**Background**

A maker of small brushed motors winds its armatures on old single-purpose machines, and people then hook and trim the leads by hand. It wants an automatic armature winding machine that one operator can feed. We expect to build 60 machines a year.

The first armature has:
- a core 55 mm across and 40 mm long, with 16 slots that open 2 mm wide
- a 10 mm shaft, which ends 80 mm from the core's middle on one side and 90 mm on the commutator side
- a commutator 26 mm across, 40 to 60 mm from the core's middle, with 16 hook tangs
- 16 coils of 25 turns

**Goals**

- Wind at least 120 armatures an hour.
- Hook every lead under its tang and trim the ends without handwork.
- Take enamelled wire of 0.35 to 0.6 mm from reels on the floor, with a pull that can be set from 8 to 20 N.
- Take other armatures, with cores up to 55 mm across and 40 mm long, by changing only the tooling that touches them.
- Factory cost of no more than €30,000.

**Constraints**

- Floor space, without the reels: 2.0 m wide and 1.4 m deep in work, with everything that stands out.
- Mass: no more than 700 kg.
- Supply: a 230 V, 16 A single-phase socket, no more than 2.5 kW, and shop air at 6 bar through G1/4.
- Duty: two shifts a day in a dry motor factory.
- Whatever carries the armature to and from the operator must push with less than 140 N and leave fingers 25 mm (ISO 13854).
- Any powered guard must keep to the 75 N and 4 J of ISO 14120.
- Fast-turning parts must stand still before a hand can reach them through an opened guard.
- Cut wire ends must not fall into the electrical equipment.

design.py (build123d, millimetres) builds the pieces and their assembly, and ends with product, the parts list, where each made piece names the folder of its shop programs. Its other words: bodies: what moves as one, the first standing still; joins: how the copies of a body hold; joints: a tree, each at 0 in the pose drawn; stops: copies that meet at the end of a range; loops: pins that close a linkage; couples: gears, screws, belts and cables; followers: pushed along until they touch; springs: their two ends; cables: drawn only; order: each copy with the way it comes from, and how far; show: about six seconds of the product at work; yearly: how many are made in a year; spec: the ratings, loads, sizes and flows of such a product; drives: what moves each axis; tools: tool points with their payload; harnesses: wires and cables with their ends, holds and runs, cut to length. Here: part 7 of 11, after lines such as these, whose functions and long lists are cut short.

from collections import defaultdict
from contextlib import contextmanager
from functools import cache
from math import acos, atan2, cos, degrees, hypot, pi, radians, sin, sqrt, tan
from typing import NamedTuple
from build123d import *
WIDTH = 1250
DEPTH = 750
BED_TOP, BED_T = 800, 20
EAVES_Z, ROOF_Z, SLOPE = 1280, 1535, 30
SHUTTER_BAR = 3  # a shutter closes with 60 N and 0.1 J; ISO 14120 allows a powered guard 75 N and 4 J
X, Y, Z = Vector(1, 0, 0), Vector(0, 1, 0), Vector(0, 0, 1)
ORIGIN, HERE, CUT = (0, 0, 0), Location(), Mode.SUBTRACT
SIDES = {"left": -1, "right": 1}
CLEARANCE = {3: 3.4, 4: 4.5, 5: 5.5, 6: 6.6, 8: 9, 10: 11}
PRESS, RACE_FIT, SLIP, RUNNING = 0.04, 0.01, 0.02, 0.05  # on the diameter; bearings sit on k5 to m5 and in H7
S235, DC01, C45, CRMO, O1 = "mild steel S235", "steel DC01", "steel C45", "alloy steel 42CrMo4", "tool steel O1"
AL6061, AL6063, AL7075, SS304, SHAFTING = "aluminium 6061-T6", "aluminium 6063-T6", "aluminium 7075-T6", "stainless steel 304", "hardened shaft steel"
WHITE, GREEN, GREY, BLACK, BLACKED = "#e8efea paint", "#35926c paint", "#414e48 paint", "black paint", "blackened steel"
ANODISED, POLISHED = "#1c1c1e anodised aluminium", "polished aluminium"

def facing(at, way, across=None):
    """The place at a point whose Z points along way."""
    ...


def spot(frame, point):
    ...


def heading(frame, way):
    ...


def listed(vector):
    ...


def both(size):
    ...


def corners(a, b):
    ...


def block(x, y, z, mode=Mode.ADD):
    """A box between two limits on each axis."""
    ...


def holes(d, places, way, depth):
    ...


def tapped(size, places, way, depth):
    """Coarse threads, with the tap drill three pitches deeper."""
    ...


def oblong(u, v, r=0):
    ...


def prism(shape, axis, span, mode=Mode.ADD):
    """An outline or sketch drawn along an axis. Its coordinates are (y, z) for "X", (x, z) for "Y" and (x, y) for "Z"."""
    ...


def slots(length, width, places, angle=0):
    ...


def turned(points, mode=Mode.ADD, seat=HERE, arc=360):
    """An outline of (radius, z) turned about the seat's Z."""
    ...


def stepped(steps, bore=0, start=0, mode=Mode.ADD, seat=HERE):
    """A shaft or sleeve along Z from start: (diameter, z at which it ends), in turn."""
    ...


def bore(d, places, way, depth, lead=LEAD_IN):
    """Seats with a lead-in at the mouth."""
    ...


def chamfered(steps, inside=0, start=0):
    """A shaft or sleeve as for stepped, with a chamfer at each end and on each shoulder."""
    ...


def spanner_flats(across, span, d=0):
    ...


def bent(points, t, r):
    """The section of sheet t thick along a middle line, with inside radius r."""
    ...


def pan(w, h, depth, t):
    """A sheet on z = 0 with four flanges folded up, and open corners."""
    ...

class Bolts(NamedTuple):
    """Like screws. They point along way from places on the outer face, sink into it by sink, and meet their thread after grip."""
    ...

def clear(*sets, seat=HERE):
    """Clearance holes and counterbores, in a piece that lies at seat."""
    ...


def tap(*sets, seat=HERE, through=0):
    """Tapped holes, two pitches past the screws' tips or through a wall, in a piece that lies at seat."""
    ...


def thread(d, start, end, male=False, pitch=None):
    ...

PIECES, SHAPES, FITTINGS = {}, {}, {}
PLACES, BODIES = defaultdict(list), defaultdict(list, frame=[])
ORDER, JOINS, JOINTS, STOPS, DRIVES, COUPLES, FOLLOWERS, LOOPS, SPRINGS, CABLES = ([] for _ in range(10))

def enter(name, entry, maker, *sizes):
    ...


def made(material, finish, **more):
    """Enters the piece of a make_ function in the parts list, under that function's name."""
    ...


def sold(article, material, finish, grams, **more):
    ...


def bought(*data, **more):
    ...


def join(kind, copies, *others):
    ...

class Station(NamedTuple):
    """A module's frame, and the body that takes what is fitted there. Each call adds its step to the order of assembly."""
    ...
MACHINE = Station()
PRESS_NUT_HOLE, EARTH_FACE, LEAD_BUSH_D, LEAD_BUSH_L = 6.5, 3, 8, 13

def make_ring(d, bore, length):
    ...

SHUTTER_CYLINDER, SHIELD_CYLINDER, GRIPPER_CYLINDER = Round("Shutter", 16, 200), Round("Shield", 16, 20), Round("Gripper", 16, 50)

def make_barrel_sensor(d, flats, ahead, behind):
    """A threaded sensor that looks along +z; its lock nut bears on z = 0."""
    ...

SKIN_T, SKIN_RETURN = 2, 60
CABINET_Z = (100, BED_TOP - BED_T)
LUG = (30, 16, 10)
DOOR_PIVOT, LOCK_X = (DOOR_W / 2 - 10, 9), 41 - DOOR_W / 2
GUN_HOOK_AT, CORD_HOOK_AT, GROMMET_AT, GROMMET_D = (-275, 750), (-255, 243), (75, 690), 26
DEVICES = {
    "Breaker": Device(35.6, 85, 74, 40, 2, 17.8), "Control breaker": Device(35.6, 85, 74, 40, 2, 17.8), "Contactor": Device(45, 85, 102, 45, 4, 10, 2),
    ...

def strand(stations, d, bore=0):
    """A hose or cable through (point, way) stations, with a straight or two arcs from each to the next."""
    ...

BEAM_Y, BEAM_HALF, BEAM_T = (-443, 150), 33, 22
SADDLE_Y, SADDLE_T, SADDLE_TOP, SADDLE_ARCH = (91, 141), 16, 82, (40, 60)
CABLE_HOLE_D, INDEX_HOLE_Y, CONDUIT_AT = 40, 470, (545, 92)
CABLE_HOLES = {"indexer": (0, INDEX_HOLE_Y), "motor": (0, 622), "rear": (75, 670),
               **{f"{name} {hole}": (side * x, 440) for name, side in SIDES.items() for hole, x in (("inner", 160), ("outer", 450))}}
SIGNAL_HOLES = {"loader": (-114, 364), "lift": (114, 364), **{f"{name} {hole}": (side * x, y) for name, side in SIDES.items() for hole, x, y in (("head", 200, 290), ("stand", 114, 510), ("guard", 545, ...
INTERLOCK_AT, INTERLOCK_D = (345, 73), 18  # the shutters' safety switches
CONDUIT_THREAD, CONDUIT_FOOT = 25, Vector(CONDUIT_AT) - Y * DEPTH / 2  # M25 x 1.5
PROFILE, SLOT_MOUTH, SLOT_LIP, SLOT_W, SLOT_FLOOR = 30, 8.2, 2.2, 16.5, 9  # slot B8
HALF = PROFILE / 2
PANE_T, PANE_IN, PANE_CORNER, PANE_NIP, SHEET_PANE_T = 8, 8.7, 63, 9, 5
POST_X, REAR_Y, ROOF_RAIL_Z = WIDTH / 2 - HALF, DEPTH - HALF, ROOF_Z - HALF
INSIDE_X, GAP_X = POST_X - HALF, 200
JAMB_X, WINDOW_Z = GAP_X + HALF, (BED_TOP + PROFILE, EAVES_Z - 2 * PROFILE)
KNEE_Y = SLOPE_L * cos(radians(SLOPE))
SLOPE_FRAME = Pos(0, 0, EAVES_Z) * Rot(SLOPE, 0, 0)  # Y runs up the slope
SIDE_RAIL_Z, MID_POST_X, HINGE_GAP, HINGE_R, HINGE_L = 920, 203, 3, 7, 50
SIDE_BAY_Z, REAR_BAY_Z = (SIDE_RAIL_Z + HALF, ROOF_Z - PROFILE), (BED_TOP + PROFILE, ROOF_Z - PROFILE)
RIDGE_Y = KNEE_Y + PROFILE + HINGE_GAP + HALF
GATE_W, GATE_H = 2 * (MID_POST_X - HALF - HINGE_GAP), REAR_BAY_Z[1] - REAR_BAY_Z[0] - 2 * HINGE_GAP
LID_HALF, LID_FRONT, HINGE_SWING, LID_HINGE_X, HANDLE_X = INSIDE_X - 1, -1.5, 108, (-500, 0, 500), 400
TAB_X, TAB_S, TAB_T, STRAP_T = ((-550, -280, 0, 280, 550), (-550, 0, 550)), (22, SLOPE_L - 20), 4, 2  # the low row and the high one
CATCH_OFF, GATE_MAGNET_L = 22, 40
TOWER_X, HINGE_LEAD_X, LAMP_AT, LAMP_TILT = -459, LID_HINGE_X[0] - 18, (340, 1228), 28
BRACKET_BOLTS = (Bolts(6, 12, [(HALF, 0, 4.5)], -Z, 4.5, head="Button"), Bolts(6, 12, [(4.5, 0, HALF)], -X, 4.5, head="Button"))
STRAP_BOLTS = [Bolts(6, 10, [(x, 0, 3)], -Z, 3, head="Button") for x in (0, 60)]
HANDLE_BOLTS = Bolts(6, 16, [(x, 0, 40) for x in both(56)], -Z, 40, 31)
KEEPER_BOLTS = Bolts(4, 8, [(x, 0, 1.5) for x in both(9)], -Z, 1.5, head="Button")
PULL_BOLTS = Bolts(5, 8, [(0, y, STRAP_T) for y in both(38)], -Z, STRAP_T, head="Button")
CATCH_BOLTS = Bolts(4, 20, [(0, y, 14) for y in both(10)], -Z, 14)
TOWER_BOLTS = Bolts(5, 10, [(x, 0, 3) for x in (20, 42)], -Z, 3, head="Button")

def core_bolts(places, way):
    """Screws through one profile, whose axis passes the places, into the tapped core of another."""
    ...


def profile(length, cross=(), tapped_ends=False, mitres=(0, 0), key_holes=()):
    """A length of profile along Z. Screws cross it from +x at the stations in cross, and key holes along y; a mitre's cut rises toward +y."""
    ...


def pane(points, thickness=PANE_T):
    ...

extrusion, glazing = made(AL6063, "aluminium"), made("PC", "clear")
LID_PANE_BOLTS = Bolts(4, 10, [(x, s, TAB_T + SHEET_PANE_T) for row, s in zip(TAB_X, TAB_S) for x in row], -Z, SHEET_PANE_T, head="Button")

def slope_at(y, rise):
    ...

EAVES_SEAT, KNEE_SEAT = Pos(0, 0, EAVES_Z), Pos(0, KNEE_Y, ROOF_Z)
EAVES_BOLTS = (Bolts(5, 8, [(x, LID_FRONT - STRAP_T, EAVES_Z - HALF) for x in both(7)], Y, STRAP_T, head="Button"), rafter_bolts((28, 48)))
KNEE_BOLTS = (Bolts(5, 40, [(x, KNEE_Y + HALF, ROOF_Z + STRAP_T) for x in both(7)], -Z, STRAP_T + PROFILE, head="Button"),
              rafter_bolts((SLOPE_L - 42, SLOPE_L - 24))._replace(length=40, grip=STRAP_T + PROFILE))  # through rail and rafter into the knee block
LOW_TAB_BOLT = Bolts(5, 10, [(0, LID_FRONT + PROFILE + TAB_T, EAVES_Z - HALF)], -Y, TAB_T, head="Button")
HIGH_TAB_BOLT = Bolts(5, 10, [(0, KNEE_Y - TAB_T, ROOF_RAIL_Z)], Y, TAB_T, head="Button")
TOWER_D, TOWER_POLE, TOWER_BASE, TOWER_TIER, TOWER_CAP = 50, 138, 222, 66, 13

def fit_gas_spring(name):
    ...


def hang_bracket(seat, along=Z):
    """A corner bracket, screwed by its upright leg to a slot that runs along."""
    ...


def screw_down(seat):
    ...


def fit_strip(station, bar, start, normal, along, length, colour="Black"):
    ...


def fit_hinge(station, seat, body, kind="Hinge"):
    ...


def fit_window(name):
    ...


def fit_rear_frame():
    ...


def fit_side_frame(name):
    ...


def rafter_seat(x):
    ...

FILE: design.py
def fit_roof():
    guard, slope, uphill = MACHINE, MACHINE.at(SLOPE_FRAME), heading(SLOPE_FRAME, Y)
    guard.put("Roof pane", Pos(0, (RIDGE_Y + REAR_Y) / 2, ROOF_RAIL_Z), way=-Y, travel=300)
    ridge = guard.put("Ridge rail", facing((-INSIDE_X, RIDGE_Y, ROOF_RAIL_Z), X), way=-Y, travel=80)
    join("press", guard.put("Lead bush", *[Pos(x, RIDGE_Y, ROOF_RAIL_Z) for x in (HINGE_LEAD_X, TOWER_X)]), ridge)
    for side in both(1):
        guard.bolt(core_bolts([(side * POST_X, RIDGE_Y, ROOF_RAIL_Z)], X * -side))
        rafter = guard.put("Side rafter", rafter_seat(side * POST_X))
        fit_strip(slope, rafter, (side * POST_X, 36, 0), Z, Y, 470, "Blue")
        straps = [((KNEE_Y + HALF, slope_at(KNEE_Y + HALF - 60, -HALF)[1]), -Y), (slope_at(HALF, -HALF), uphill)]
        for at, way in straps[:1 if side > 0 else 2]:  # on the right the screen's bracket ties the eaves
            strap = guard.at(facing((side * WIDTH / 2, *at), X * side, way))
            for bolts, along in zip(STRAP_BOLTS, (Z, uphill)):
                guard.slot_nuts(bolts.moved(strap.frame), along)
            strap.put("Rafter strap", travel=20)
            for bolts in STRAP_BOLTS:
                strap.bolt(bolts)
    tower, z = guard.at(Pos(TOWER_X, RIDGE_Y, ROOF_Z)), TOWER_BASE
    tower.slot_nuts(TOWER_BOLTS, X)
    tiers = [tower.place("Tower base")]
    for name in ("Tower red tier", "Tower ring", "Tower green tier", "Tower cap"):
        tiers.append(tower.place(name, Pos(0, 0, z)))
        z += SHAPES[name][1][-1]
    tower.step(tiers, Z)
    tower.bolt(TOWER_BOLTS)


def fit_lid(sill):
    lid, uphill = MACHINE.on("lid"), heading(SLOPE_FRAME, Y)
    with lid.aside("lid"):
        front = lid.put("Lid rail", facing((-LID_HALF, LID_FRONT + HALF, EAVES_Z - HALF), X, Z))
        rafters = lid.put("Lid rafter", *[rafter_seat(x) for x in both(LID_HALF - HALF)])
        lid.put("Lid rail", facing((-LID_HALF, KNEE_Y + HALF, ROOF_RAIL_Z), X, Z), way=Y)
        for x, rafter in zip(both(LID_HALF - HALF), rafters):
            edge = lid.at(Pos(x, 0, 0))
            for bolts, along in zip(EAVES_BOLTS, (X, uphill)):
                edge.slot_nuts(bolts, along)
            edge.put("Knee block", KNEE_SEAT, way=-Z)
            for name, seat, sets in (("Eaves strap", EAVES_SEAT, EAVES_BOLTS), ("Knee strap", KNEE_SEAT, KNEE_BOLTS)):
                edge.put(name, seat, way=heading(SLOPE_FRAME, Z))
                for bolts in sets:
                    edge.bolt(bolts)
            fit_strip(edge.at(SLOPE_FRAME), rafter, (0, 60, 0), Z, Y, 400, "Blue")
        for name, seat, bolt, row in zip(("Low pane tab", "High pane tab"), (EAVES_SEAT, KNEE_SEAT), (LOW_TAB_BOLT, HIGH_TAB_BOLT), TAB_X):
            for edge in (lid.at(Pos(x, 0, 0)) for x in row):
                edge.slot_nuts(bolt, X)
                edge.put(name, seat, way=-bolt.way)
                edge.bolt(bolt)
        lid.at(SLOPE_FRAME).put("Lid pane", Pos(0, 0, TAB_T))
        lid.at(SLOPE_FRAME).bolt(LID_PANE_BOLTS)
        face = lid.at(facing((0, LID_FRONT, EAVES_Z - HALF), -Y))
        for side in both(1):
            face.at(Pos(side * HANDLE_X, 0, 0)).mount("Lid handle", HANDLE_BOLTS, X)
            face.at(Pos(side * JAMB_X, 0, 0)).mount("Hasp keeper", KEEPER_BOLTS, X)
            for x in (JAMB_X + 18, HANDLE_X + 68):
                fit_strip(face, front, X * side * x, Z, X * side, 96)
        fit_strip(face, front, X * -GAP_X, Z, X, 2 * GAP_X)
    axis_y = KNEE_Y + PROFILE + HINGE_GAP / 2
    hinges = [fit_hinge(MACHINE, Pos(x, axis_y, ROOF_Z), "lid", kind) for x, kind in zip(LID_HINGE_X, ("Safety hinge", "Hinge", "Hinge"))]
    MACHINE.joint("lid", "hinge", (0, axis_y, ROOF_Z + HINGE_R), -X, (0, HINGE_SWING), holds_by=hinges[1], after={"screen arm": 90})
    STOPS.extend([{"joint": "lid", "at": 0, "between": [front, sill]}, {"joint": "lid", "at": HINGE_SWING, "between": [hinges[1][1], "Ridge rail-1"]}])


def fit_gate_catch(x, side):
    return MACHINE.at(facing((x, DEPTH - PROFILE, sum(REAR_BAY_Z) / 2 + CATCH_OFF * side), -Y, X * side)).mount("Gate catch", CATCH_BOLTS, Y)


def fit_gates(catches):
    gates = ("left gate", "Rear post-1", -POST_X, -1), ("middle gate", "Rear mullion-1", -MID_POST_X, -1), ("right gate", "Rear post-2", POST_X, 1)
    for (name, post, post_x, side), catch in zip(gates, catches):
        frame = MACHINE.at(facing((post_x - side * MID_POST_X, DEPTH, sum(REAR_BAY_Z) / 2), Y, X * side))
        gate, stile_x, rail_y = frame.on(name), GATE_W / 2 - HALF, GATE_H / 2 - HALF
        with gate.aside(name):
            stile = gate.put("Gate stile", facing((-stile_x, -GATE_H / 2, -HALF), Y, -X))
            join("snap", gate.put("Gate magnet", facing((-stile_x, -CATCH_OFF - GATE_MAGNET_L / 2, -PROFILE), -Z, Y), way=-Z, travel=15), stile)
            gate.put("Gate rail", *[facing((HALF - stile_x, y, -HALF), X) for y in both(rail_y)])
            gate.put("Gate pane", Pos(0, 0, -HALF), way=X, travel=GATE_W)
            gate.put("Gate stile", facing((stile_x, -GATE_H / 2, -HALF), Y, X), way=X)
            for end in both(1):
                gate.bolt(core_bolts([(end * stile_x, y, -HALF) for y in both(rail_y)], X * -end))
            gate.at(Pos(-stile_x, 0, 0)).mount("Gate pull", PULL_BOLTS, Y)
        axis_x = (GATE_W + HINGE_GAP) / 2
        hinges = [fit_hinge(frame, facing((axis_x, y, 0), Z, -Y), name) for y in both(220)]
        frame.joint(name, "hinge", (axis_x, 0, HINGE_R), Y, (0, HINGE_SWING), holds_by=hinges[0])
        STOPS.extend([{"joint": name, "at": 0, "between": [stile, catch]}, {"joint": name, "at": HINGE_SWING, "between": [hinges[0][1], post]}])


def fit_guard():
    MACHINE.put("Conduit fitting", Pos(*CONDUIT_AT, BED_TOP), travel=20)  # while the bed lies open
    heads = [fit_window(name) for name in SIDES]
    catches = fit_rear_frame()
    for name in SIDES:
        fit_side_frame(name)
    fit_roof()
    fit_lid(heads[0])
    for name in SIDES:
        fit_gas_spring(name)
    fit_gates(catches)


# ---------------------------------------------------------------- Shutters
# Stations run outward from the machine's middle, with the shutter open.
SHUTTER_Y, SHUTTER_ROD_Z, SHUTTER_ROD_D, SLIDER_X = 48, (860, 1190), 10, (450, 563)
SLIDER = (20, 26, 46)
BALL_BUSH_D, BALL_BUSH_L = 19, 29  # linear bush LM10
HOLDER_HALF, ROD_PIN_D = 7.5, 8
HOLDER_X = (SLIDER_X[0] - SHUTTER_CYLINDER.stroke - BALL_BUSH_L / 2 - 1 - HOLDER_HALF, SLIDER_X[1] + BALL_BUSH_L / 2 + 1 + HOLDER_HALF)
SHUTTER_ROD_X = (HOLDER_X[0] - HOLDER_HALF, HOLDER_X[1] + HOLDER_HALF)
HOLDER_REACH = WINDOW_Z[1] + HALF - SHUTTER_ROD_Z[1]
SHUTTER_X, SHUTTER_FACE_Y = (GAP_X + 2, SLIDER_X[1] + 12), SHUTTER_Y + SLIDER[1] / 2
# Shut, the panes' notches close round the loader's beam and its cylinder
BEAM_NOTCH, BARREL_NOTCH = (GAP_X + BEAM_HALF + 8, BED_TOP + BEAM_T + 4), (GAP_X + SADDLE_ARCH[0] / 2 + 1, BED_TOP + SADDLE_ARCH[1] + 2)
SHUTTER_Z, SHUTTER_HEAD, SHUTTER_SLOT = (BED_TOP + 8, SHUTTER_ROD_Z[1] + 25), (2 * GAP_X + 5, 1305), 18  # shut, they keep hands out from bed to lid
SHUTTER_NOSE_X, PUSH_LUG_X, PUSH_LUG_HALF, LINK_T, SLIDER_BOLT_Z = 315, (263, 288), 7, 8, 17
STILE_T, STILE_W, STILE_R, STILE_X, LINK_Z = 10, 16, 15, SHUTTER_X[0] + 7, SHUTTER_ROD_Z[1] + SLIDER_BOLT_Z
RETURN_PLAY = 3
HOLDER_BOLT = Bolts(5, 10, [(0, PROFILE - SHUTTER_Y + 4, HOLDER_REACH)], -Y, 4, head="Button")
SLIDER_BOLTS = Bolts(4, 12, [(0, SLIDER[1] / 2 + SHEET_PANE_T, z) for z in both(SLIDER_BOLT_Z)], -Y, SHEET_PANE_T, head="Button")
NOSE_BRACKET_BOLTS = Bolts(5, 10, [(x, PROFILE - SHUTTER_Y + 4, 0) for x in (-22, -36)], -Y, 4, head="Button")
FRAME_BOLT = Bolts(4, 30, [(0, SLIDER[1] / 2 + SHEET_PANE_T + STILE_W, SLIDER_BOLT_Z)], -Y, SHEET_PANE_T + STILE_W)  # through frame and pane into an upper slider
LINK_BOLTS = FRAME_BOLT._replace(places=[Vector(FRAME_BOLT.places[0]) + X * x for x in (30, 160)])
FRAME_BOLT_X = [PUSH_LUG_X[0] + at.X for at in LINK_BOLTS.places] + list(SLIDER_X)
STILE_BOLTS = Bolts(4, 12, [(0, -STILE_W / 2 - SHEET_PANE_T, z - LINK_Z) for z in (900, 1090)], Y, SHEET_PANE_T, head="Button")
CODE_AT, CODE_T = (INTERLOCK_AT[0] + SHUTTER_CYLINDER.stroke, BED_TOP + 17), 8
CODE_BOLT = Bolts(4, 10, [Z * -SHEET_PANE_T], Z, SHEET_PANE_T, head="Button")


@bought("coded magnetic safety switch M18, 2 contacts, 24 V, with 3 m lead", "PA6-GF30", "black plastic", 30, threads=[thread(INTERLOCK_D, ORIGIN, Z * (BED_T + 6), True, 1)])
def make_shutter_switch():
    return make_barrel_sensor(INTERLOCK_D, 24, BED_T + 6, 12)


@bought("coded magnet 14 x 8 for the safety switch", "PA6 and NdFeB", "black plastic", 10, threads=[thread(4, at, at + Z * CODE_T) for at in CODE_BOLT.below(SHEET_PANE_T)])
def make_shutter_magnet():
    with BuildPart() as magnet:
        stepped([(14, CODE_T)])
        tap(CODE_BOLT, through=CODE_T)
    return magnet.part


@made(AL6061, ANODISED)
def make_rod_holder():
    back = PROFILE - SHUTTER_Y
    with BuildPart() as holder:
        prism([(back, -11), (9, -11, 4), (9, 9, 4), (back + HOLDER_BOLT.grip, 9), (back + HOLDER_BOLT.grip, HOLDER_REACH + 9), (back, HOLDER_REACH + 9)], "X", both(HOLDER_HALF))
        holes(ROD_PIN_D, [X * -HOLDER_HALF], X, 2 * HOLDER_HALF)
        clear(HOLDER_BOLT)
    return holder.part


@made(SHAFTING, "chrome")
def make_shutter_rod():
    """Its shoulders lie between the two holders."""
    length, pin = SHUTTER_ROD_X[1] - SHUTTER_ROD_X[0], ROD_PIN_D - SLIP
    with BuildPart() as rod:
        chamfered([(pin, 2 * HOLDER_HALF), (SHUTTER_ROD_D, length - 2 * HOLDER_HALF), (pin, length)])
    return rod.part


@made(AL6061, ANODISED)
def make_shutter_slider():
    with BuildPart() as slider:
        Box(*SLIDER)
        bore(BALL_BUSH_D, [X * -SLIDER[0] / 2], X, SLIDER[0])
        tap(FRAME_BOLT, FRAME_BOLT.moved(Rot(0, 180, 0)))
    return slider.part


enter("Ball bush", sold("linear ball bush LM10UU, 10 x 19 x 29", "bearing steel 100Cr6", "steel", 30), make_ring, BALL_BUSH_D - SLIP, SHUTTER_ROD_D + RUNNING, BALL_BUSH_L)


@glazing
def make_shutter_pane():
    """The slot in its head passes the cylinder's front valve."""
    (low, high), (back, top), (under, over) = SHUTTER_Z, SHUTTER_HEAD, (WINDOW_Z[1] + HALF + z for z in both(SHUTTER_SLOT / 2))
    head = [(back, high, 5), (back, under, 5), (SHUTTER_NOSE_X - 5, under, 5), (SHUTTER_NOSE_X - 5, over, 5), (back, over, 5), (back, top, 5), (SHUTTER_X[0], top)]
    notch = [(SHUTTER_X[0], BARREL_NOTCH[1]), (*BARREL_NOTCH, 10), (BARREL_NOTCH[0], BEAM_NOTCH[1], 3), (*BEAM_NOTCH, 5), (BEAM_NOTCH[0], low)]
    edge = [(SHUTTER_X[1], low), (SHUTTER_X[1], high), *head, *notch]
    fixing = [(x, z + at[2]) for x in SLIDER_X for z in SHUTTER_ROD_Z for at in SLIDER_BOLTS.places] + [(PUSH_LUG_X[0] + at.X, LINK_Z) for at in LINK_BOLTS.places]
    fixing += [CODE_AT, *[(STILE_X, LINK_Z + z) for _, _, z in STILE_BOLTS.places]]
    with BuildPart() as sheet:
        add(pane([(x - SHUTTER_X[0], z - low, *r) for x, z, *r in edge], SHEET_PANE_T))
        holes(CLEARANCE[4], [(x - SHUTTER_X[0], z - low, -SHEET_PANE_T) for x, z in fixing], Z, 2 * SHEET_PANE_T)
    return sheet.part


@made(S235, "zinc steel")
def make_shutter_frame(drilled=True):
    """It backs the pane along its top and down its meeting edge. Shut, its foot lies before the loader's saddle: 100 N on the edge move it 4, and the flyer passes 27 behind."""
    with BuildPart() as frame:
        prism(bent([(0, BARREL_NOTCH[1] - LINK_Z), (0, 0), (SLIDER_X[1] + 7 - STILE_X, 0)], STILE_T, STILE_R), "Y", both(STILE_W / 2))
        if drilled:
            holes(CLEARANCE[FRAME_BOLT.size], [(x - STILE_X, STILE_W / 2, 0) for x in FRAME_BOLT_X], -Y, STILE_W)
            tap(STILE_BOLTS, through=STILE_W)
    return frame.part


@glazing
def make_jamb_return():
    """Its tongue is bonded in the jamb's rear slot. It shuts the way between jamb and shutter from bed to lid, and is notched for the shutter's link."""
    root, front, back, foot = PROFILE - SLOT_FLOOR + 0.1, PROFILE + 0.5, SHUTTER_FACE_Y - RETURN_PLAY, BED_TOP + RETURN_PLAY
    link, lug = SHUTTER_Y - SLIDER[1] / 2 - 1, SHUTTER_Y - PUSH_LUG_HALF - 1
    (under, over), top = [LINK_Z + z for z in both(LINK_T / 2 + 1.5)], WINDOW_Z[1] + HALF + PUSH_LUG_HALF + 2
    low, high = WINDOW_Z[0] + 0.5, WINDOW_Z[1] - 0.5
    notch = [(back, under), (link, under, 2.5), (link, over, 2.5), (lug, over), (lug, top, 2.5), (back, top)]
    edge = [(front, foot), (back, foot), *notch, slope_at(back, 0), slope_at(front, 0), (front, high, 2.5), (root, high), (root, low), (front, low, 2.5)]
    return pane([(y - PROFILE, z - BED_TOP, *r) for y, z, *r in edge])


@made(AL6061, ANODISED)
def make_shutter_link():
    lug, length = PUSH_LUG_X[1] - PUSH_LUG_X[0], SLIDER_X[0] - BALL_BUSH_L / 2 - PUSH_LUG_X[0]
    with BuildPart() as link:
        block((0, length), both(SLIDER[1] / 2), [SLIDER_BOLT_Z + z for z in both(LINK_T / 2)])
        block((0, lug), both(PUSH_LUG_HALF), (SLIDER_BOLT_Z, HOLDER_REACH + PUSH_LUG_HALF))
        tapped(SHUTTER_CYLINDER.rod, [(lug, 0, HOLDER_REACH)], -X, SHUTTER_CYLINDER.thread_l)
        tap(LINK_BOLTS, through=SLIDER[1])
    return link.part


@made(AL6061, ANODISED)
def make_nose_bracket():
    back = PROFILE - SHUTTER_Y
    with BuildPart() as bracket:
        prism([(0, back), (0, 12), (-10, 12), (-10, back + NOSE_BRACKET_BOLTS.grip), (-44, back + NOSE_BRACKET_BOLTS.grip), (-44, back)], "Z", both(12))
        holes(SHUTTER_CYLINDER.nose + 0.5, [ORIGIN], -X, 10)  # ISO 6432 nose
        clear(NOSE_BRACKET_BOLTS)
    return bracket.part


def fit_shutter(name):
    side, body = SIDES[name], f"{name} shutter"
    shutter, out = MACHINE.on(body), X * side

    def seat(x, z, flip=1):
        """X points outward, or inward if flipped, and Y to the rear."""
        return facing((side * x, SHUTTER_Y, z), Z * side * flip, out * flip)

    holders = [(MACHINE.at(seat(x, z, side * up)), X * (end * side * up)) for z, up in zip(SHUTTER_ROD_Z, both(1)) for x, end in zip(HOLDER_X, both(1))]
    for holder, _ in holders:
        holder.slot_nuts(HOLDER_BOLT, X)
    nose = MACHINE.at(seat(SHUTTER_NOSE_X, WINDOW_Z[1] + HALF))
    nose.mount("Nose bracket", NOSE_BRACKET_BOLTS, X)
    with shutter.aside(body, Y):
        shutter.put("Shutter pane", facing((side * SHUTTER_X[0], SHUTTER_Y + (SLIDER[1] + SHEET_PANE_T) / 2, SHUTTER_Z[0]), Y * -side, out))
        for slider, screws in ((shutter.at(seat(x, z)), screws) for x in SLIDER_X for z, screws in zip(SHUTTER_ROD_Z, (2, 1))):
            housing = slider.put("Shutter slider", way=-Y)
            slider.bolt(SLIDER_BOLTS._replace(places=SLIDER_BOLTS.places[::side][:screws]))
            join("glue", slider.put("Ball bush", facing(X * -BALL_BUSH_L / 2, X), way=X), housing)  # retaining compound: a press fit would pinch the balls
        code = shutter.at(facing((side * CODE_AT[0], SHUTTER_Y + SLIDER[1] / 2 + SHEET_PANE_T, CODE_AT[1]), Y))
        code.put("Shutter magnet")
        code.bolt(CODE_BOLT)
        shutter.put("Shutter link", facing((side * PUSH_LUG_X[0], SHUTTER_Y, SHUTTER_ROD_Z[1]), Z, out), way=-Y)
        corner = Vector(side * STILE_X, SHUTTER_FACE_Y + SHEET_PANE_T + STILE_W / 2, LINK_Z)
        shutter.put("Shutter frame", facing(corner, Z, out), way=Y)
        shutter.bolt(FRAME_BOLT._replace(places=[(side * x, corner.Y + STILE_W / 2, LINK_Z) for x in FRAME_BOLT_X]))
        shutter.bolt(STILE_BOLTS.moved(Pos(corner)))
        MACHINE.put("Shutter rod", *[facing((side * SHUTTER_ROD_X[0], SHUTTER_Y, z), out) for z in SHUTTER_ROD_Z], way=out, travel=400)
        for holder, way in holders:
            holder.put("Rod holder", way=way)
    for holder, _ in holders:
        holder.bolt(HOLDER_BOLT)
    cylinder_seat = facing(ORIGIN, -X, Z)
    nose.put("Nose nut M16", cylinder_seat * Pos(0, 0, 10), way=Z * side, travel=90)
    nose.on(body).put("Thin nut M6", facing(X * (PUSH_LUG_X[1] - SHUTTER_NOSE_X), X), way=Z * side, travel=90)
    pair = nose.cylinder(SHUTTER_CYLINDER, cylinder_seat, body, way=X)
    nose.flow_valves(SHUTTER_CYLINDER, cylinder_seat, body, out, out - Z)
    nose.reed_switches(SHUTTER_CYLINDER, cylinder_seat, pair[0], X * side, [35])
    MACHINE.air_axis(body, SHUTTER_CYLINDER, pair, (side * SLIDER_X[0], SHUTTER_Y, SHUTTER_ROD_Z[1]), -out, 300, SHUTTER_BAR)


# ---------------------------------------------------------------- Touch screen on its arm
COLUMN_AT, COLUMN_D, COLUMN_WALL, COLUMN_Z = (655, HALF), 38, 4, (1263, 1630)
COLUMN_CLAMP_Z, ARM_Z, ARM_W, ARM_WALL, ARM_CAP_T, ARM_REACH, ARM_TAIL = (1257, 1287), (1641, 1681), 60, 4, 2, 268, 31
SWIVEL_FLANGE, SWIVEL_FLANGE_T, SLEEVE_D, SLEEVE_Z, GROOVE_DEEP, GROOVE_W, SWIVEL_BORE = 58, 6, 48, 1585, 1.5, 8.2, 24
CASE, CASE_T, CASE_TOP = (275, 211, 80), 2, 1576
SCREEN, SCREEN_CUT, SCREEN_GLASS, SCREEN_SOCKET_Y, SCREEN_TIE_Y = (226, 163), (215, 152), (154, 88), 20, -50
NECK_D, SOCKET_H, SOCKET_FLANGE_T, LEVER_Z = 36, 34, 7, (1606, 1597)
ARM_SWING, SCREEN_SWING = (0, 120), both(35)
CONDUIT_D, CONDUIT_PATH = 28, (((649, 60, 1170), (-1, 2, -3)), ((610, 92, 1112), (-3, 1, -5)), ((576, 95, 980), (-1, 0, -5)))
FITTING_FLOOR, FITTING_L = 6, 28
CONDUIT_TOP = Vector(*COLUMN_AT, COLUMN_CLAMP_Z[0] - FITTING_FLOOR)
COLUMN_CLAMP_SEAT = Pos(*COLUMN_AT, COLUMN_CLAMP_Z[0])
COLUMN_BOLTS = (Bolts(6, 16, [(WIDTH / 2 + 10, HALF, z) for z in (1195, 1240)], -X, 10, head="Button"), Bolts(6, 16, [(WIDTH / 2 + 10, *slope_at(66, -HALF))], -X, 10, head="Button"))
COLUMN_SCREW = Bolts(8, 12, [(COLUMN_D / 2 + 12, 0, 18)], -X, head="Set")
SWIVEL_BOLTS = Bolts(4, 10, [(x, y, -SWIVEL_FLANGE_T) for x, y in corners(23, 21)], Z, SWIVEL_FLANGE_T)
SOCKET_BOLTS = Bolts(5, 8, [(x, y, -CASE_T) for x, y in corners(32, 22)], Z, CASE_T, head="Button")
CASE_SEAT = facing((0, -CASE[2] / 2, -CASE[1] / 2), Y)  # from the middle of its top
CASE_LUGS = [facing((x, side * (CASE[1] / 2 - CASE_T - DOOR_PIVOT[1] + SKIN_T), CASE[2] - CASE_T - LUG[2]), Z, X * -side) for x, side in corners(110, 1)]
CASE_BOLTS = Bolts(5, 10, [at.position + Z * (LUG[2] + CASE_T) for at in CASE_LUGS], -Z, CASE_T, head="Button")


class Groove(NamedTuple):
    """In a swivel's pin. The lever's screw bears on its floor, and its ends stop the swing."""
    floor: float
    z: float
    middle: float
    swing: tuple

    @property
    def arc(self):
        return self.swing[1] - self.swing[0] + 2 * degrees(atan2(4, self.floor))

    def cut(self):
        turned(oblong((self.floor, 2 * self.floor), [self.z + z for z in both(GROOVE_W / 2)]), CUT, Rot(0, 0, self.middle - self.arc / 2), self.arc)


COLUMN_GROOVE = Groove(COLUMN_D / 2 - GROOVE_DEEP, LEVER_Z[0] - COLUMN_Z[0], sum(ARM_SWING) / 2, ARM_SWING)
NECK_GROOVE = Groove(NECK_D / 2 - GROOVE_DEEP, LEVER_Z[1] - ARM_Z[0], -90, SCREEN_SWING)
KEEP_GROOVE = NECK_GROOVE._replace(floor=NECK_D / 2 - 3, middle=90)  # the tip of a seated screw runs free in it, and carries the screen while the lever is loose
SOCKET_FLAT = 27.5
KEEP_SCREW = Bolts(6, 12, [(0, SOCKET_FLAT, LEVER_Z[1] - CASE_TOP - 1)], -Y)


@made(AL6061, ANODISED, threads=[thread(CONDUIT_THREAD, ORIGIN, Z * (COLUMN_Z[0] - COLUMN_CLAMP_Z[0]), pitch=1.5)])
def make_column_bracket():
    back, (y, z) = WIDTH / 2 - COLUMN_AT[0], tuple(spot(COLUMN_CLAMP_SEAT.inverse(), COLUMN_BOLTS[1].places[0]))[1:]
    high = COLUMN_CLAMP_Z[1] - COLUMN_CLAMP_Z[0]
    with BuildPart() as bracket:
        prism([(back, -27), (32, -27, 8), (32, 27, 8), (back, 27)], "Z", (0, high))
        prism([(-14, -74), (14, -74), (y + 12, z - 12), (y + 12, z + 12, 6), (y - 12, z + 12), (27, high, 12), (-27, high), (-27, 0)], "X", (back, back + 10))
        holes(CONDUIT_THREAD, [ORIGIN], Z, high)
        bore(COLUMN_D, [Z * high], -Z, COLUMN_CLAMP_Z[1] - COLUMN_Z[0])
        holes(COLUMN_SCREW.size, [Z * 18], X, 32)
        clear(*COLUMN_BOLTS, seat=COLUMN_CLAMP_SEAT)
    return bracket.part


@made(S235, "chrome")
def make_screen_column():
    with BuildPart() as column:
        chamfered([(COLUMN_D, COLUMN_Z[1] - COLUMN_Z[0], 1)], COLUMN_D - 2 * COLUMN_WALL)
        COLUMN_GROOVE.cut()
    return column.part


def swivel_flange():
    prism(oblong(both(SWIVEL_FLANGE / 2), both(SWIVEL_FLANGE / 2), 4), "Z", (-SWIVEL_FLANGE_T, 0))
    holes(SWIVEL_BORE, [ORIGIN], -Z, 80)
    clear(SWIVEL_BOLTS)


@made(S235, BLACKED)
def make_arm_sleeve():
    with BuildPart() as sleeve:
        chamfered([(SLEEVE_D, 0)], start=SLEEVE_Z - ARM_Z[0])
        swivel_flange()
        bore(COLUMN_D + RUNNING, [Z * (SLEEVE_Z - ARM_Z[0])], Z, COLUMN_Z[1] - SLEEVE_Z)
        holes(8, [Z * (LEVER_Z[0] - ARM_Z[0])], X, SLEEVE_D)
    return sleeve.part


@made(S235, BLACKED)
def make_screen_neck():
    with BuildPart() as neck:
        chamfered([(NECK_D, 0, 1)], start=CASE_TOP + SOCKET_FLANGE_T - ARM_Z[0])
        swivel_flange()
        NECK_GROOVE.cut()
        KEEP_GROOVE.cut()
    return neck.part


@made(S235, BLACKED)
def make_screen_socket():
    with BuildPart() as socket:
        turned([(0, 0), (29, 0), (29, SOCKET_H - 2), (22, SOCKET_H + 2), (0, SOCKET_H + 2)])
        prism(oblong(both(38), both(31), 4), "Z", (0, SOCKET_FLANGE_T))
        bore(SWIVEL_BORE, [ORIGIN], Z, SOCKET_H, 2)
        bore(NECK_D + RUNNING, [Z * (SOCKET_H + 2)], -Z, SOCKET_H + 2 - SOCKET_FLANGE_T)
        holes(8, [Z * (LEVER_Z[1] - CASE_TOP)], -Y, 30)
        tap(KEEP_SCREW, through=SOCKET_FLAT)
        block(both(15), (SOCKET_FLAT, 30), (SOCKET_FLANGE_T, SOCKET_H + 2), CUT)  # the keep screw seats on it
        tap(SOCKET_BOLTS, through=SOCKET_FLANGE_T)
    return socket.part


@made(S235, WHITE)
def make_screen_arm():
    high, nose = ARM_Z[1] - ARM_Z[0], -ARM_REACH - 35
    with BuildPart() as arm:
        for wall, mode in ((0, Mode.ADD), (ARM_WALL, CUT)):
            prism(oblong(both(ARM_W / 2 - wall), (wall, high - wall), 1.5 * ARM_WALL - wall), "X", (nose, ARM_TAIL), mode)
        prism([(nose, 6), (nose, high), (nose + high - 6, high)], "Y", both(ARM_W), CUT)
        holes(SWIVEL_BORE, [ORIGIN, X * -ARM_REACH], Z, ARM_WALL)
        tap(SWIVEL_BOLTS, SWIVEL_BOLTS.moved(Pos(-ARM_REACH, 0, 0)), through=ARM_WALL)
    return arm.part


def arm_cap(high):
    with BuildPart() as cap:
        prism(oblong(both(ARM_W / 2), both(high / 2), 1.5 * ARM_WALL), "Z", (0, ARM_CAP_T))
    return cap.part


@made(DC01, WHITE)
def make_arm_end_cap():
    return arm_cap(ARM_Z[1] - ARM_Z[0])


@made(DC01, WHITE)
def make_arm_nose_cap():
    return arm_cap(round((ARM_Z[1] - ARM_Z[0] - 6) * sqrt(2)) - 2)


@made(DC01, WHITE)
def make_screen_case():
    with BuildPart() as case:
        pan(*CASE, CASE_T)
        block(both(SCREEN_CUT[0] / 2), both(SCREEN_CUT[1] / 2), (0, CASE_T), CUT)
        holes(NECK_D, [CASE_SEAT.inverse().position], Y, CASE_T)  # wider than the socket's mouth, which keeps the cables off its edge
        clear(SOCKET_BOLTS, seat=CASE_SEAT)
    return case.part


@made(DC01, WHITE)
def make_screen_back():
    with BuildPart() as back:
        block(both(CASE[0] / 2 - CASE_T - 0.5), both(CASE[1] / 2 - CASE_T - 0.5), (-CASE_T, 0))
        clear(CASE_BOLTS, seat=Pos(0, 0, CASE[2]))
    return back.part


TOUCH_SCREEN = "touch panel 7 inch, 226 x 163, with panel clips, 24 V 5 W"


@bought(TOUCH_SCREEN, "PC-ABS V0", "black plastic", 650)
def make_touch_screen():
    half_w, half_h = (size / 2 - 0.1 for size in SCREEN_CUT)
    with BuildPart() as screen:
        prism(oblong(both(SCREEN[0] / 2), both(SCREEN[1] / 2), 4), "Z", (-7, 0))
        chamfer(screen.edges().group_by(Axis.Z)[0], 2)
        prism(oblong(both(98), both(67), 3), "Z", (-7, -6), CUT)
        block(both(SCREEN_GLASS[0] / 2), both(SCREEN_GLASS[1] / 2), (-6, -4), CUT)
        block(both(half_w), both(half_h), (0, 14))
        block(both(half_w), (-half_h, SCREEN_SOCKET_Y), (0, 36))
        prism([(-7, 36), (-7, 31), (7, 31), (7, 36), (4, 36), (4, 34), (-4, 34), (-4, 36)], "Y", (SCREEN_TIE_Y - 3, SCREEN_TIE_Y + 3), CUT)  # tie bridge
        for side in both(1):
            prism([(side * (half_w + u), z) for u, z in ((-1, CASE_T), (0.7, CASE_T), (-1, 12))], "Y", both(40))  # clips
    return screen.part


@bought(TOUCH_SCREEN, "glass", "#46a8c4 plastic", 60)
def make_touch_glass():
    with BuildPart() as glass:
        block(both(SCREEN_GLASS[0] / 2), both(SCREEN_GLASS[1] / 2), (-5.5, -4))
    return glass.part


@bought("adjustable clamping lever 55, M8 x 14", "zinc and steel", BLACK, 55, threads=[thread(8, ORIGIN, Z * 14, True)])
def make_clamping_lever():
    with BuildPart() as lever:
        stepped([(8, 14), (12, 32), (15, 42)])
        prism([(0, 32), (0, 41), (50, 51, 2), (50, 44, 2)], "Y", both(4))
    return lever.part


@bought("straight fitting M25 for conduit 28, with locking claws", "PA6", "black plastic", 16, threads=[thread(CONDUIT_THREAD, ORIGIN, Z * -9, True, 1.5)])
def make_conduit_fitting():
    with BuildPart() as fitting:
        stepped([(CONDUIT_THREAD, 0), (33, FITTING_L)], start=-9)
        spanner_flats(30, (0, FITTING_FLOOR))
        stepped([(20, FITTING_FLOOR), (CONDUIT_D + 0.4, FITTING_L - 6), (CONDUIT_D - 0.6, FITTING_L - 4), (CONDUIT_D + 0.4, FITTING_L)], start=-9, mode=CUT)
    return fitting.part


@bought("corrugated conduit 28, PA6", "PA6", "black plastic", 60, flexible=True)
def make_screen_conduit():
    top, foot = CONDUIT_TOP, Vector(*CONDUIT_AT, BED_TOP + FITTING_FLOOR)
    stations = [(top, -Z), (top - Z * 24, -Z), *CONDUIT_PATH, (foot + Z * 24, -Z), (foot, -Z)]
    with BuildPart() as conduit:
        strand([(Vector(at) - top, way) for at, way in stations], CONDUIT_D, CONDUIT_D - 3)
    return conduit.part


def fit_screen():
    for bolts, along in zip(COLUMN_BOLTS, (Z, heading(SLOPE_FRAME, Y))):
        MACHINE.slot_nuts(bolts, along)
    MACHINE.put("Column bracket", COLUMN_CLAMP_SEAT, way=X)
    for bolts in COLUMN_BOLTS:
        MACHINE.bolt(bolts)
    fitting = MACHINE.at(facing(COLUMN_CLAMP_SEAT.position, -Z, Y)).put("Conduit fitting", travel=20)
    join("snap", MACHINE.lay("Screen conduit", Pos(CONDUIT_TOP), "threaded"), "Conduit fitting-1", fitting)
    column = MACHINE.put("Screen column", Pos(*COLUMN_AT, COLUMN_Z[0]))
    MACHINE.bolt(COLUMN_SCREW.moved(COLUMN_CLAMP_SEAT))
    arm, high = Station(Pos(*COLUMN_AT, ARM_Z[0]), "screen arm"), ARM_Z[1] - ARM_Z[0]
    tip = arm.at(Pos(-ARM_REACH, 0, 0))
    with arm.aside("screen arm"):
        tube = arm.put("Screen arm")
        join("weld", tube, arm.put("Arm end cap", facing((ARM_TAIL, 0, high / 2), X), way=X), tip.put("Arm nose cap", facing((high / 2 - 38, 0, high / 2 + 3), Z - X, Y)))
        arm.put("Arm sleeve", way=-Z)
        arm.bolt(SWIVEL_BOLTS)
        neck = tip.put("Screen neck", way=-Z)
        tip.bolt(SWIVEL_BOLTS)
    lever = arm.put("Clamping lever", facing((COLUMN_D / 2 - GROOVE_DEEP, 0, LEVER_Z[0] - ARM_Z[0]), X, -Z), way=X)
    MACHINE.joint("screen arm", "hinge", (*COLUMN_AT, LEVER_Z[0]), Z, ARM_SWING, holds_by=[lever, column])
    top = tip.on("screen").at(Pos(0, 0, CASE_TOP - ARM_Z[0]))
    box = top.at(CASE_SEAT)
    with top.aside("screen", -Z, travel=35):
        case = box.put("Screen case")
        join("weld", box.put("Weld lug", *CASE_LUGS), case)
        top.put("Screen socket")
        top.bolt(SOCKET_BOLTS)
        bezel, glass = box.unit(["Touch screen", "Touch glass"], way=-Z)
        join("snap", bezel, case)
        join("glue", glass, bezel)
    top.bolt(KEEP_SCREW)
    lever = top.put("Clamping lever", facing((0, GROOVE_DEEP - NECK_D / 2, LEVER_Z[1] - CASE_TOP), -Y, (-0.6, 0, -0.8)), way=-Y)
    tip.joint("screen", "hinge", Z * (LEVER_Z[1] - ARM_Z[0]), Z, SCREEN_SWING, holds_by=[lever, neck])
    box.put("Screen back", Pos(0, 0, CASE[2]))
    box.bolt(CASE_BOLTS)


# ---------------------------------------------------------------- Buttons, name plate and tray
STOP_SEAT, START_SEAT = (facing((x, 0, BED_TOP), -Y) for x in (-433, 409))
STOP_BOX_W, START_BOX_W, BOX_Y, BOX_DEEP, BOX_PLATE_T, BUTTON_PITCH = 66, 132, (-52, -2), 68, 4, 60
BUTTON_FOOT_BOLT = Bolts(6, 12, [(0, -80, BOX_PLATE_T)], -Z, BOX_PLATE_T + SKIN_T)
BUTTON_RAIL_BOLTS = {wide: Bolts(6, 10, [(x, HALF, BOX_PLATE_T) for x in places], -Z, BOX_PLATE_T, head="Button") for wide, places in ((STOP_BOX_W, [18]), (START_BOX_W, (-53, 0, 53)))}
BOX_BOLTS = Bolts(4, 8, [(x, sum(BOX_Y) / 2, 0) for x in both(20)], Z, BOX_PLATE_T, head="Countersunk")
BOX_LEAD, BOX_LEAD_D = Vector(0, -27, 22), LEAD_BUSH_D + 0.5  # out of the back, and in between rail and bed
NAME_PLATE = (158, 94, 1)
TRAY_HALF, TRAY_DEEP, TRAY_Z = 226, 130, CABINET_Z[1] - HALF
TRAY_BRACKETS = [facing((x, 0, TRAY_Z - HALF), -Y, -Z) for x in both(TRAY_HALF - HALF)]
TRAY_BOLTS = BRACKET_BOLTS[0]._replace(places=[spot(at, BRACKET_BOLTS[0].places[0]) for at in TRAY_BRACKETS], way=Y)
TRAY_STRAP_BOLTS = (Bolts(5, 8, [(x, 0, -STRAP_T) for x in both(7)], Z, STRAP_T, head="Button"), Bolts(5, 8, [(0, 35, -STRAP_T)], Z, STRAP_T, head="Button"))


def button_plate(wide):
    with BuildPart() as plate:
        prism(oblong(both(wide / 2 - 1), (-90, 32), 2), "Z", (0, BOX_PLATE_T))
        holes(LEAD_BUSH_D, [BOX_LEAD], -Z, BOX_LEAD.Z)
        clear(BUTTON_FOOT_BOLT, BUTTON_RAIL_BOLTS[wide], BOX_BOLTS)
    return plate.part


@made(S235, WHITE)
def make_stop_plate():
    return button_plate(STOP_BOX_W)


@made(S235, WHITE)
def make_start_plate():
    return button_plate(START_BOX_W)


def button_seat(x):
    return facing((x, BOX_Y[1], BOX_PLATE_T + BOX_DEEP / 2), Y)


@cache
def make_button_box(wide, *buttons):
    deep = (BOX_PLATE_T, BOX_PLATE_T + BOX_DEEP)
    with BuildPart() as box:
        for inset, span in ((0, (BOX_Y[0], -21)), (0.6, (-21, -20)), (0, (-20, BOX_Y[1]))):  # base, seam, lid
            prism(oblong(both(wide / 2 - inset), (deep[0] + inset, deep[1] - inset), 5), "Y", span)
        block(both(wide / 2 - 3), (BOX_Y[0] + 3, BOX_Y[1] - 3), (deep[0] + 5, deep[1] - 3), CUT)
        block(both(16), (BOX_Y[0] + 3, BOX_LEAD.Y + 6), (BOX_LEAD.Z, sum(deep) / 2))  # terminals
        holes(BOX_LEAD_D, [BOX_LEAD], -Z, BOX_LEAD.Z)
        knock_outs = [Pos(0, -36, deep[1])] if len(buttons) == 1 else [facing((side * wide / 2, -36, sum(deep) / 2), X * side) for side in both(1)]
        for seat in knock_outs:
            stepped([(22, 0)], 20, -0.6, CUT, seat)
        for x in buttons:
            stepped([(30, -3), (22, 0), (29, 9)], start=-40, seat=button_seat(x))  # contact block and collar of a 22 device
            stepped([(22.1, 9)], start=-8, mode=CUT, seat=button_seat(x))
        tap(BOX_BOLTS, through=5)
    return box.part


STOP_STATION, START_STATION = "emergency stop station, mushroom 40, 2 NC", "control station with green push button and selector switch, 22 mm"
for name, article, grams, sizes in (("Stop box", STOP_STATION, 150, (STOP_BOX_W, 0)), ("Start box", START_STATION, 240, (START_BOX_W, *both(BUTTON_PITCH / 2)))):
    enter(name, sold(article, "ABS V0", "#dfe3da plastic", grams, threads=[thread(4, at, at + Z * 5) for at in BOX_BOLTS.below(BOX_PLATE_T)]), make_button_box, *sizes)


@bought(STOP_STATION, "PA6", "#d8201c plastic", 14)
def make_stop_button():
    with BuildPart() as button:
        turned([(0, -4), (11, -4), (11, 13), (15, 13), (15, 25), (20, 26), (20, 32, 3), (0, 34)])
    return button.part


@bought(START_STATION, "PA6", "#1c8c6c plastic", 5)
def make_start_button():
    with BuildPart() as button:
        turned([(0, -4), (11, -4), (11, 12, 1.5), (0, 12)])
    return button.part


@bought(START_STATION, "PA6", "black plastic", 8)
def make_selector_knob():
    with BuildPart() as knob:
        stepped([(22, 9.1), (27, 14)], start=-8)
        prism(slots(26, 8, [(0, 0)], 30), "Z", (14, 26))
    return knob.part

@made("aluminium 5052-H32", "#f2f6f2 paint")
def make_name_plate():
    with BuildPart() as plate:
        block((0, NAME_PLATE[0]), (-NAME_PLATE[1], 0), (0, NAME_PLATE[2]))
    return plate.part


@extrusion
def make_tray_front():
    return profile(2 * TRAY_HALF)


@extrusion
def make_tray_side():
    return profile(TRAY_DEEP - PROFILE)


@made("PVC", "#12a078 plastic")
def make_tray_liner():
    return pane(oblong(both(TRAY_HALF - PROFILE + PANE_IN), (PROFILE - TRAY_DEEP - PANE_IN, 0)))


def fit_front():
    join("glue", MACHINE.put("Name plate", facing((1 - WIDTH / 2, 0, BED_TOP), -Y), way=-Y), "Front skin-1")
    stations = (("Stop", STOP_SEAT, STOP_BOX_W, {"Stop button": 0}), ("Start", START_SEAT, START_BOX_W, {"Start button": -BUTTON_PITCH / 2, "Selector knob": BUTTON_PITCH / 2}))
    for name, seat, wide, buttons in stations:
        station = MACHINE.at(seat)
        station.slot_nuts(BUTTON_RAIL_BOLTS[wide], X)
        with station.aside(f"{name.lower()} station"):
            plate = station.put(f"{name} plate")
            join("press", station.put("Lead bush", Pos(0, BOX_LEAD.Y, BOX_PLATE_T / 2)), plate)
            box = station.place(f"{name} box")
            caps = {cap: station.on(cap.lower()).place(cap, button_seat(x)) for cap, x in buttons.items()}
            station.step([box, *caps.values()], Z)
            station.bolt(BOX_BOLTS)
        station.bolt(BUTTON_RAIL_BOLTS[wide])
        station.bolt(BUTTON_FOOT_BOLT)
        for cap, x in buttons.items():
            kind, limits = ("hinge", (0, 90)) if cap == "Selector knob" else ("slide", (0, 4))
            # The stop button latches and the selector has detents; the start button is not held, but sprung back
            station.at(button_seat(x)).joint(cap.lower(), kind, ORIGIN, -Z, limits, holds_by=[box, caps[cap]])
    MACHINE.put("Tray side", *[facing((x, 0, TRAY_Z), -Y) for x in both(TRAY_HALF - HALF)], way=-Y)
    for seat in TRAY_BRACKETS:
        hang_bracket(seat)
        screw_down(seat)
    MACHINE.put("Tray liner", Pos(0, 0, TRAY_Z), way=-Y, travel=TRAY_DEEP)
    front = MACHINE.put("Tray front", facing((-TRAY_HALF, HALF - TRAY_DEEP, TRAY_Z), X), way=-Y)
    for side in both(1):
        corner = MACHINE.at(Pos(side * (TRAY_HALF - HALF), HALF - TRAY_DEEP, TRAY_Z - HALF))
        for bolts, along in zip(TRAY_STRAP_BOLTS, (X, Y)):
            corner.slot_nuts(bolts, along)
        corner.put("Tray strap", way=-Z)
        for bolts in TRAY_STRAP_BOLTS:
            corner.bolt(bolts)
        join("press", MACHINE.put("End cap", facing((side * TRAY_HALF, HALF - TRAY_DEEP, TRAY_Z), X * side), way=X * side), front)


@made(DC01, "zinc steel")
def make_tray_strap():
    with BuildPart() as strap:
        prism(oblong(both(14), (-10, 45), 2), "Z", (-STRAP_T, 0))
        clear(*TRAY_STRAP_BOLTS)
    return strap.part


# ---------------------------------------------------------------- Harnesses
PLUG_L = {"lead": 0, "fitting": 0, "screw": 2, "ferrule": 5, "pluggable": 10, "ring": 11, "RJ45": 22, "M8": 30, "D-sub": 34}


class End(NamedTuple):
    """Where wires end on a copy, with the net of each pin. A unit's own lead names its cable."""
    on: str
    by: str
    at: Vector
    out: Vector
    nets: dict
    cable: str
    more: dict

    def leaves(self, bend):
        """Where the free length starts, and where a cable may first turn; single wires turn as they gather."""
        start = self.at + self.out * PLUG_L[self.by.split()[0]]
        return [start + self.out * 3] if "pins" in self.more else [start, start + self.out * bend] if bend else [start]


class Hold(NamedTuple):
    """A tie round a copy, an adhesive mount on one, or a loose breakout."""
    at: tuple
    along: Vector
    tie: str = None
    mount: str = None

    @property
    def entry(self):
        return {"at": listed(self.at), "along": listed(self.along.normalized()), **({"tie": self.tie} if self.tie else {"by": "glue", "on": self.mount} if self.mount else {})}


def station_of(copy):
    name, number = copy.rsplit("-", 1)
    return Station(PLACES[name][int(number) - 1])


def end_on(copy, by, at, out, nets="", cable=None, row=None, **more):
    """An end in the copy's own coordinates; nets lists its pins from the first."""
    own = station_of(copy)
    return End(copy, by, Vector(own.point(at)), Vector(own.way(out)), {str(pin): net for pin, net in enumerate(nets.split(), 1)}, cable, more | ({"row": own.way(row)} if row else {}))


def terminal_end(copy, side, nets):
    """Ferrules in a rail device; nets are by (pole, level)."""
    size, pin = DEVICES[copy.rsplit("-", 1)[0]], lambda pole, level: f"{pole + 1}{'ABC'[level]}"
    mouths = {pin(*at): size.entry(side, *at) for at in nets}
    middle = sum(mouths.values(), Vector()) / len(mouths)
    end = end_on(copy, "ferrule", middle, Y * side, row=X, fitted_in_place=True, pins={name: station_of(copy).point(at) for name, at in mouths.items()})
    return end._replace(nets={pin(*at): net for at, net in nets.items()})


def run(*via, bend=12, slack=0, **how):
    """Ends, holds and points in turn. Each free length is that of its way, with corners of radius bend, and slack."""
    return via, bend, slack, how


def led(*via, bend=20, **how):
    """A run that is bent by hand along its points."""
    return run(*via, bend=bend, dressed=True, **how)


def bent_length(way, bend):
    legs = [b - a for a, b in zip(way, way[1:])]
    turns = [(radians(a.get_angle(b)) / 2, min(a.length, b.length)) for a, b in zip(legs, legs[1:])]
    return round(sum(leg.length for leg in legs) - sum(2 * min(bend * tan(half), room) * (1 - half / tan(half)) for half, room in turns if half > 0.01)) + 1


def harness(name, *runs, wire=None, cables=(), **more):
    """Single wires join the two pins of like net and mark (net/mark), with size and amps from wire(net, mark). A cable joins the like nets of its two ends."""
    ends, holds, laid = [], [], []

    def named(stop):
        known, kind = (ends, "X") if isinstance(stop, End) else (holds, "H")
        known += [stop] * (stop not in known)
        return f"{kind}{known.index(stop) + 1}"

    for via, bend, slack, how in runs:
        listing, way = [], []
        for stop in via:
            if not isinstance(stop, (End, Hold)):
                way.append(Vector(stop))
                continue
            start = stop.leaves(bend) if isinstance(stop, End) else [Vector(stop.at)]
            if way:
                way += start[::-1]
                listing += [bent_length(way, bend) + slack, *map(listed, way[1:-1])]
            listing, way = listing + [named(stop)], start
        laid.append({"via": listing, **how})
    pins = defaultdict(list)
    for end in ends if wire else ():
        for pin, label in end.nets.items():
            pins[label.partition("/")[::2]].append(f"{named(end)}.{pin}")
    return {"name": name, **more, "runs": laid,
            "ends": {named(end): {"on": end.on, "by": end.by, "at": listed(end.at), "out": listed(end.out), **end.more} for end in ends},
            "holds": {named(hold): hold.entry for hold in holds},
            "wires": [[net, a, b, *wire(net, mark)] for (net, mark), (a, b) in pins.items()],
            "cables": [{**entry, "from": named(entry["from"]), "to": named(entry["to"])} for entry in cables]}


def through_bed(hole, x=0, y=0):
    at = (CABLE_HOLES | SIGNAL_HOLES)[hole]
    return [(at[0] + x, at[1] + y, z) for z in (BED_TOP + 28, BED_TOP - 60)]


def through_side(side, z=0):
    return [(side * (WIDTH / 2 + x), DEPTH / 2 + GROMMET_AT[0], GROMMET_AT[1] + z) for x in (20, -20)]


# ---------------------------------------------------------------- Air lines
def along_side(name):
    side = SIDES[name]
    return (side * 580, 165, 905), (side * 572, 270, 822), Hold((side * 555, 345, BED_TOP + 4.2), Y * 2 - X * side, mount="Bed plate-1"), (side * 485, 420, 850), *through_bed(f"{name} outer")


# Each pair of hoses, from where it parts to its cylinder's ports down into the cabinet; the valves follow in this order from the top.
AIR_LINES = {
    "right head": [(185, 320, 885), (165, 405, 875), *through_bed("right inner")],
    "loader": [(-85, 362, 872), (-138, 408, 868), *through_bed("left inner", 8, -7)],
    "left head": [(-185, 320, 885), (-172, 400, 875), *through_bed("left inner", -8, -7)],
    "cutter": [(-75, 375, 1315), (-125, 410, 1262), (-160, 440, 1100), *through_bed("left inner", -5, 9)],
    "left gripper": [(-150, 545, 1100), (-132, 480, 990), *through_bed("left inner", 9, 9)],
    "guide lift": [(45, 305, 885), (112, 352, 862), *through_bed("lift", 5), (135, 440, 660)],
    "shield": [(30, 495, 920), *through_bed("indexer", 4)],
    "right shutter": [(575, 125, 1160), (580, 135, 1020), *along_side("right")],
    "left shutter": [(-584, 120, 1175), (-588, 122, 1020), *along_side("left"), (-380, 500, 650)],
    "right tension rod": [(690, 338, 715), *through_side(1, -4), (560, 450, 680)],
    "left tension rod": [(-720, 338, 715), *through_side(-1, -4), (-560, 450, 680), (-380, 560, 600)],
    "release": [(75, 645, 1060), (68, 665, 900), *through_bed("rear", -7)],
    "right gripper": [(100, 660, 1120), (95, 682, 1020), (86, 672, 900), *through_bed("rear", 9)],
}
# Without current the 5/2 valves draw these rods in and push the others out: collet and grippers shut, cutter up, wedge down, forms open.
DRAWN_AT_REST = ("cutter", "guide lift", "left gripper", "right gripper")
# The hose from a long cylinder's far port is tied along the barrel; a shutter's is taut where it passes the slot.
FAR_PORT_WAYS = {f"{name} shutter": [*[Hold((side * x, SHUTTER_Y + y, WINDOW_Z[1] + HALF + z), X * side, f"Shutter cylinder-{k}") for x, y, z in ((385, 5, -10), (490, 11, 0))],
                                     (side * 530, SHUTTER_Y + 46, WINDOW_Z[1] + 8)] for k, (name, side) in enumerate(SIDES.items(), 1)}
FAR_PORT_WAYS["loader"] = [Hold((-14, y, 846), Y, "Loader cylinder-1") for y in (80, 160, 240)]
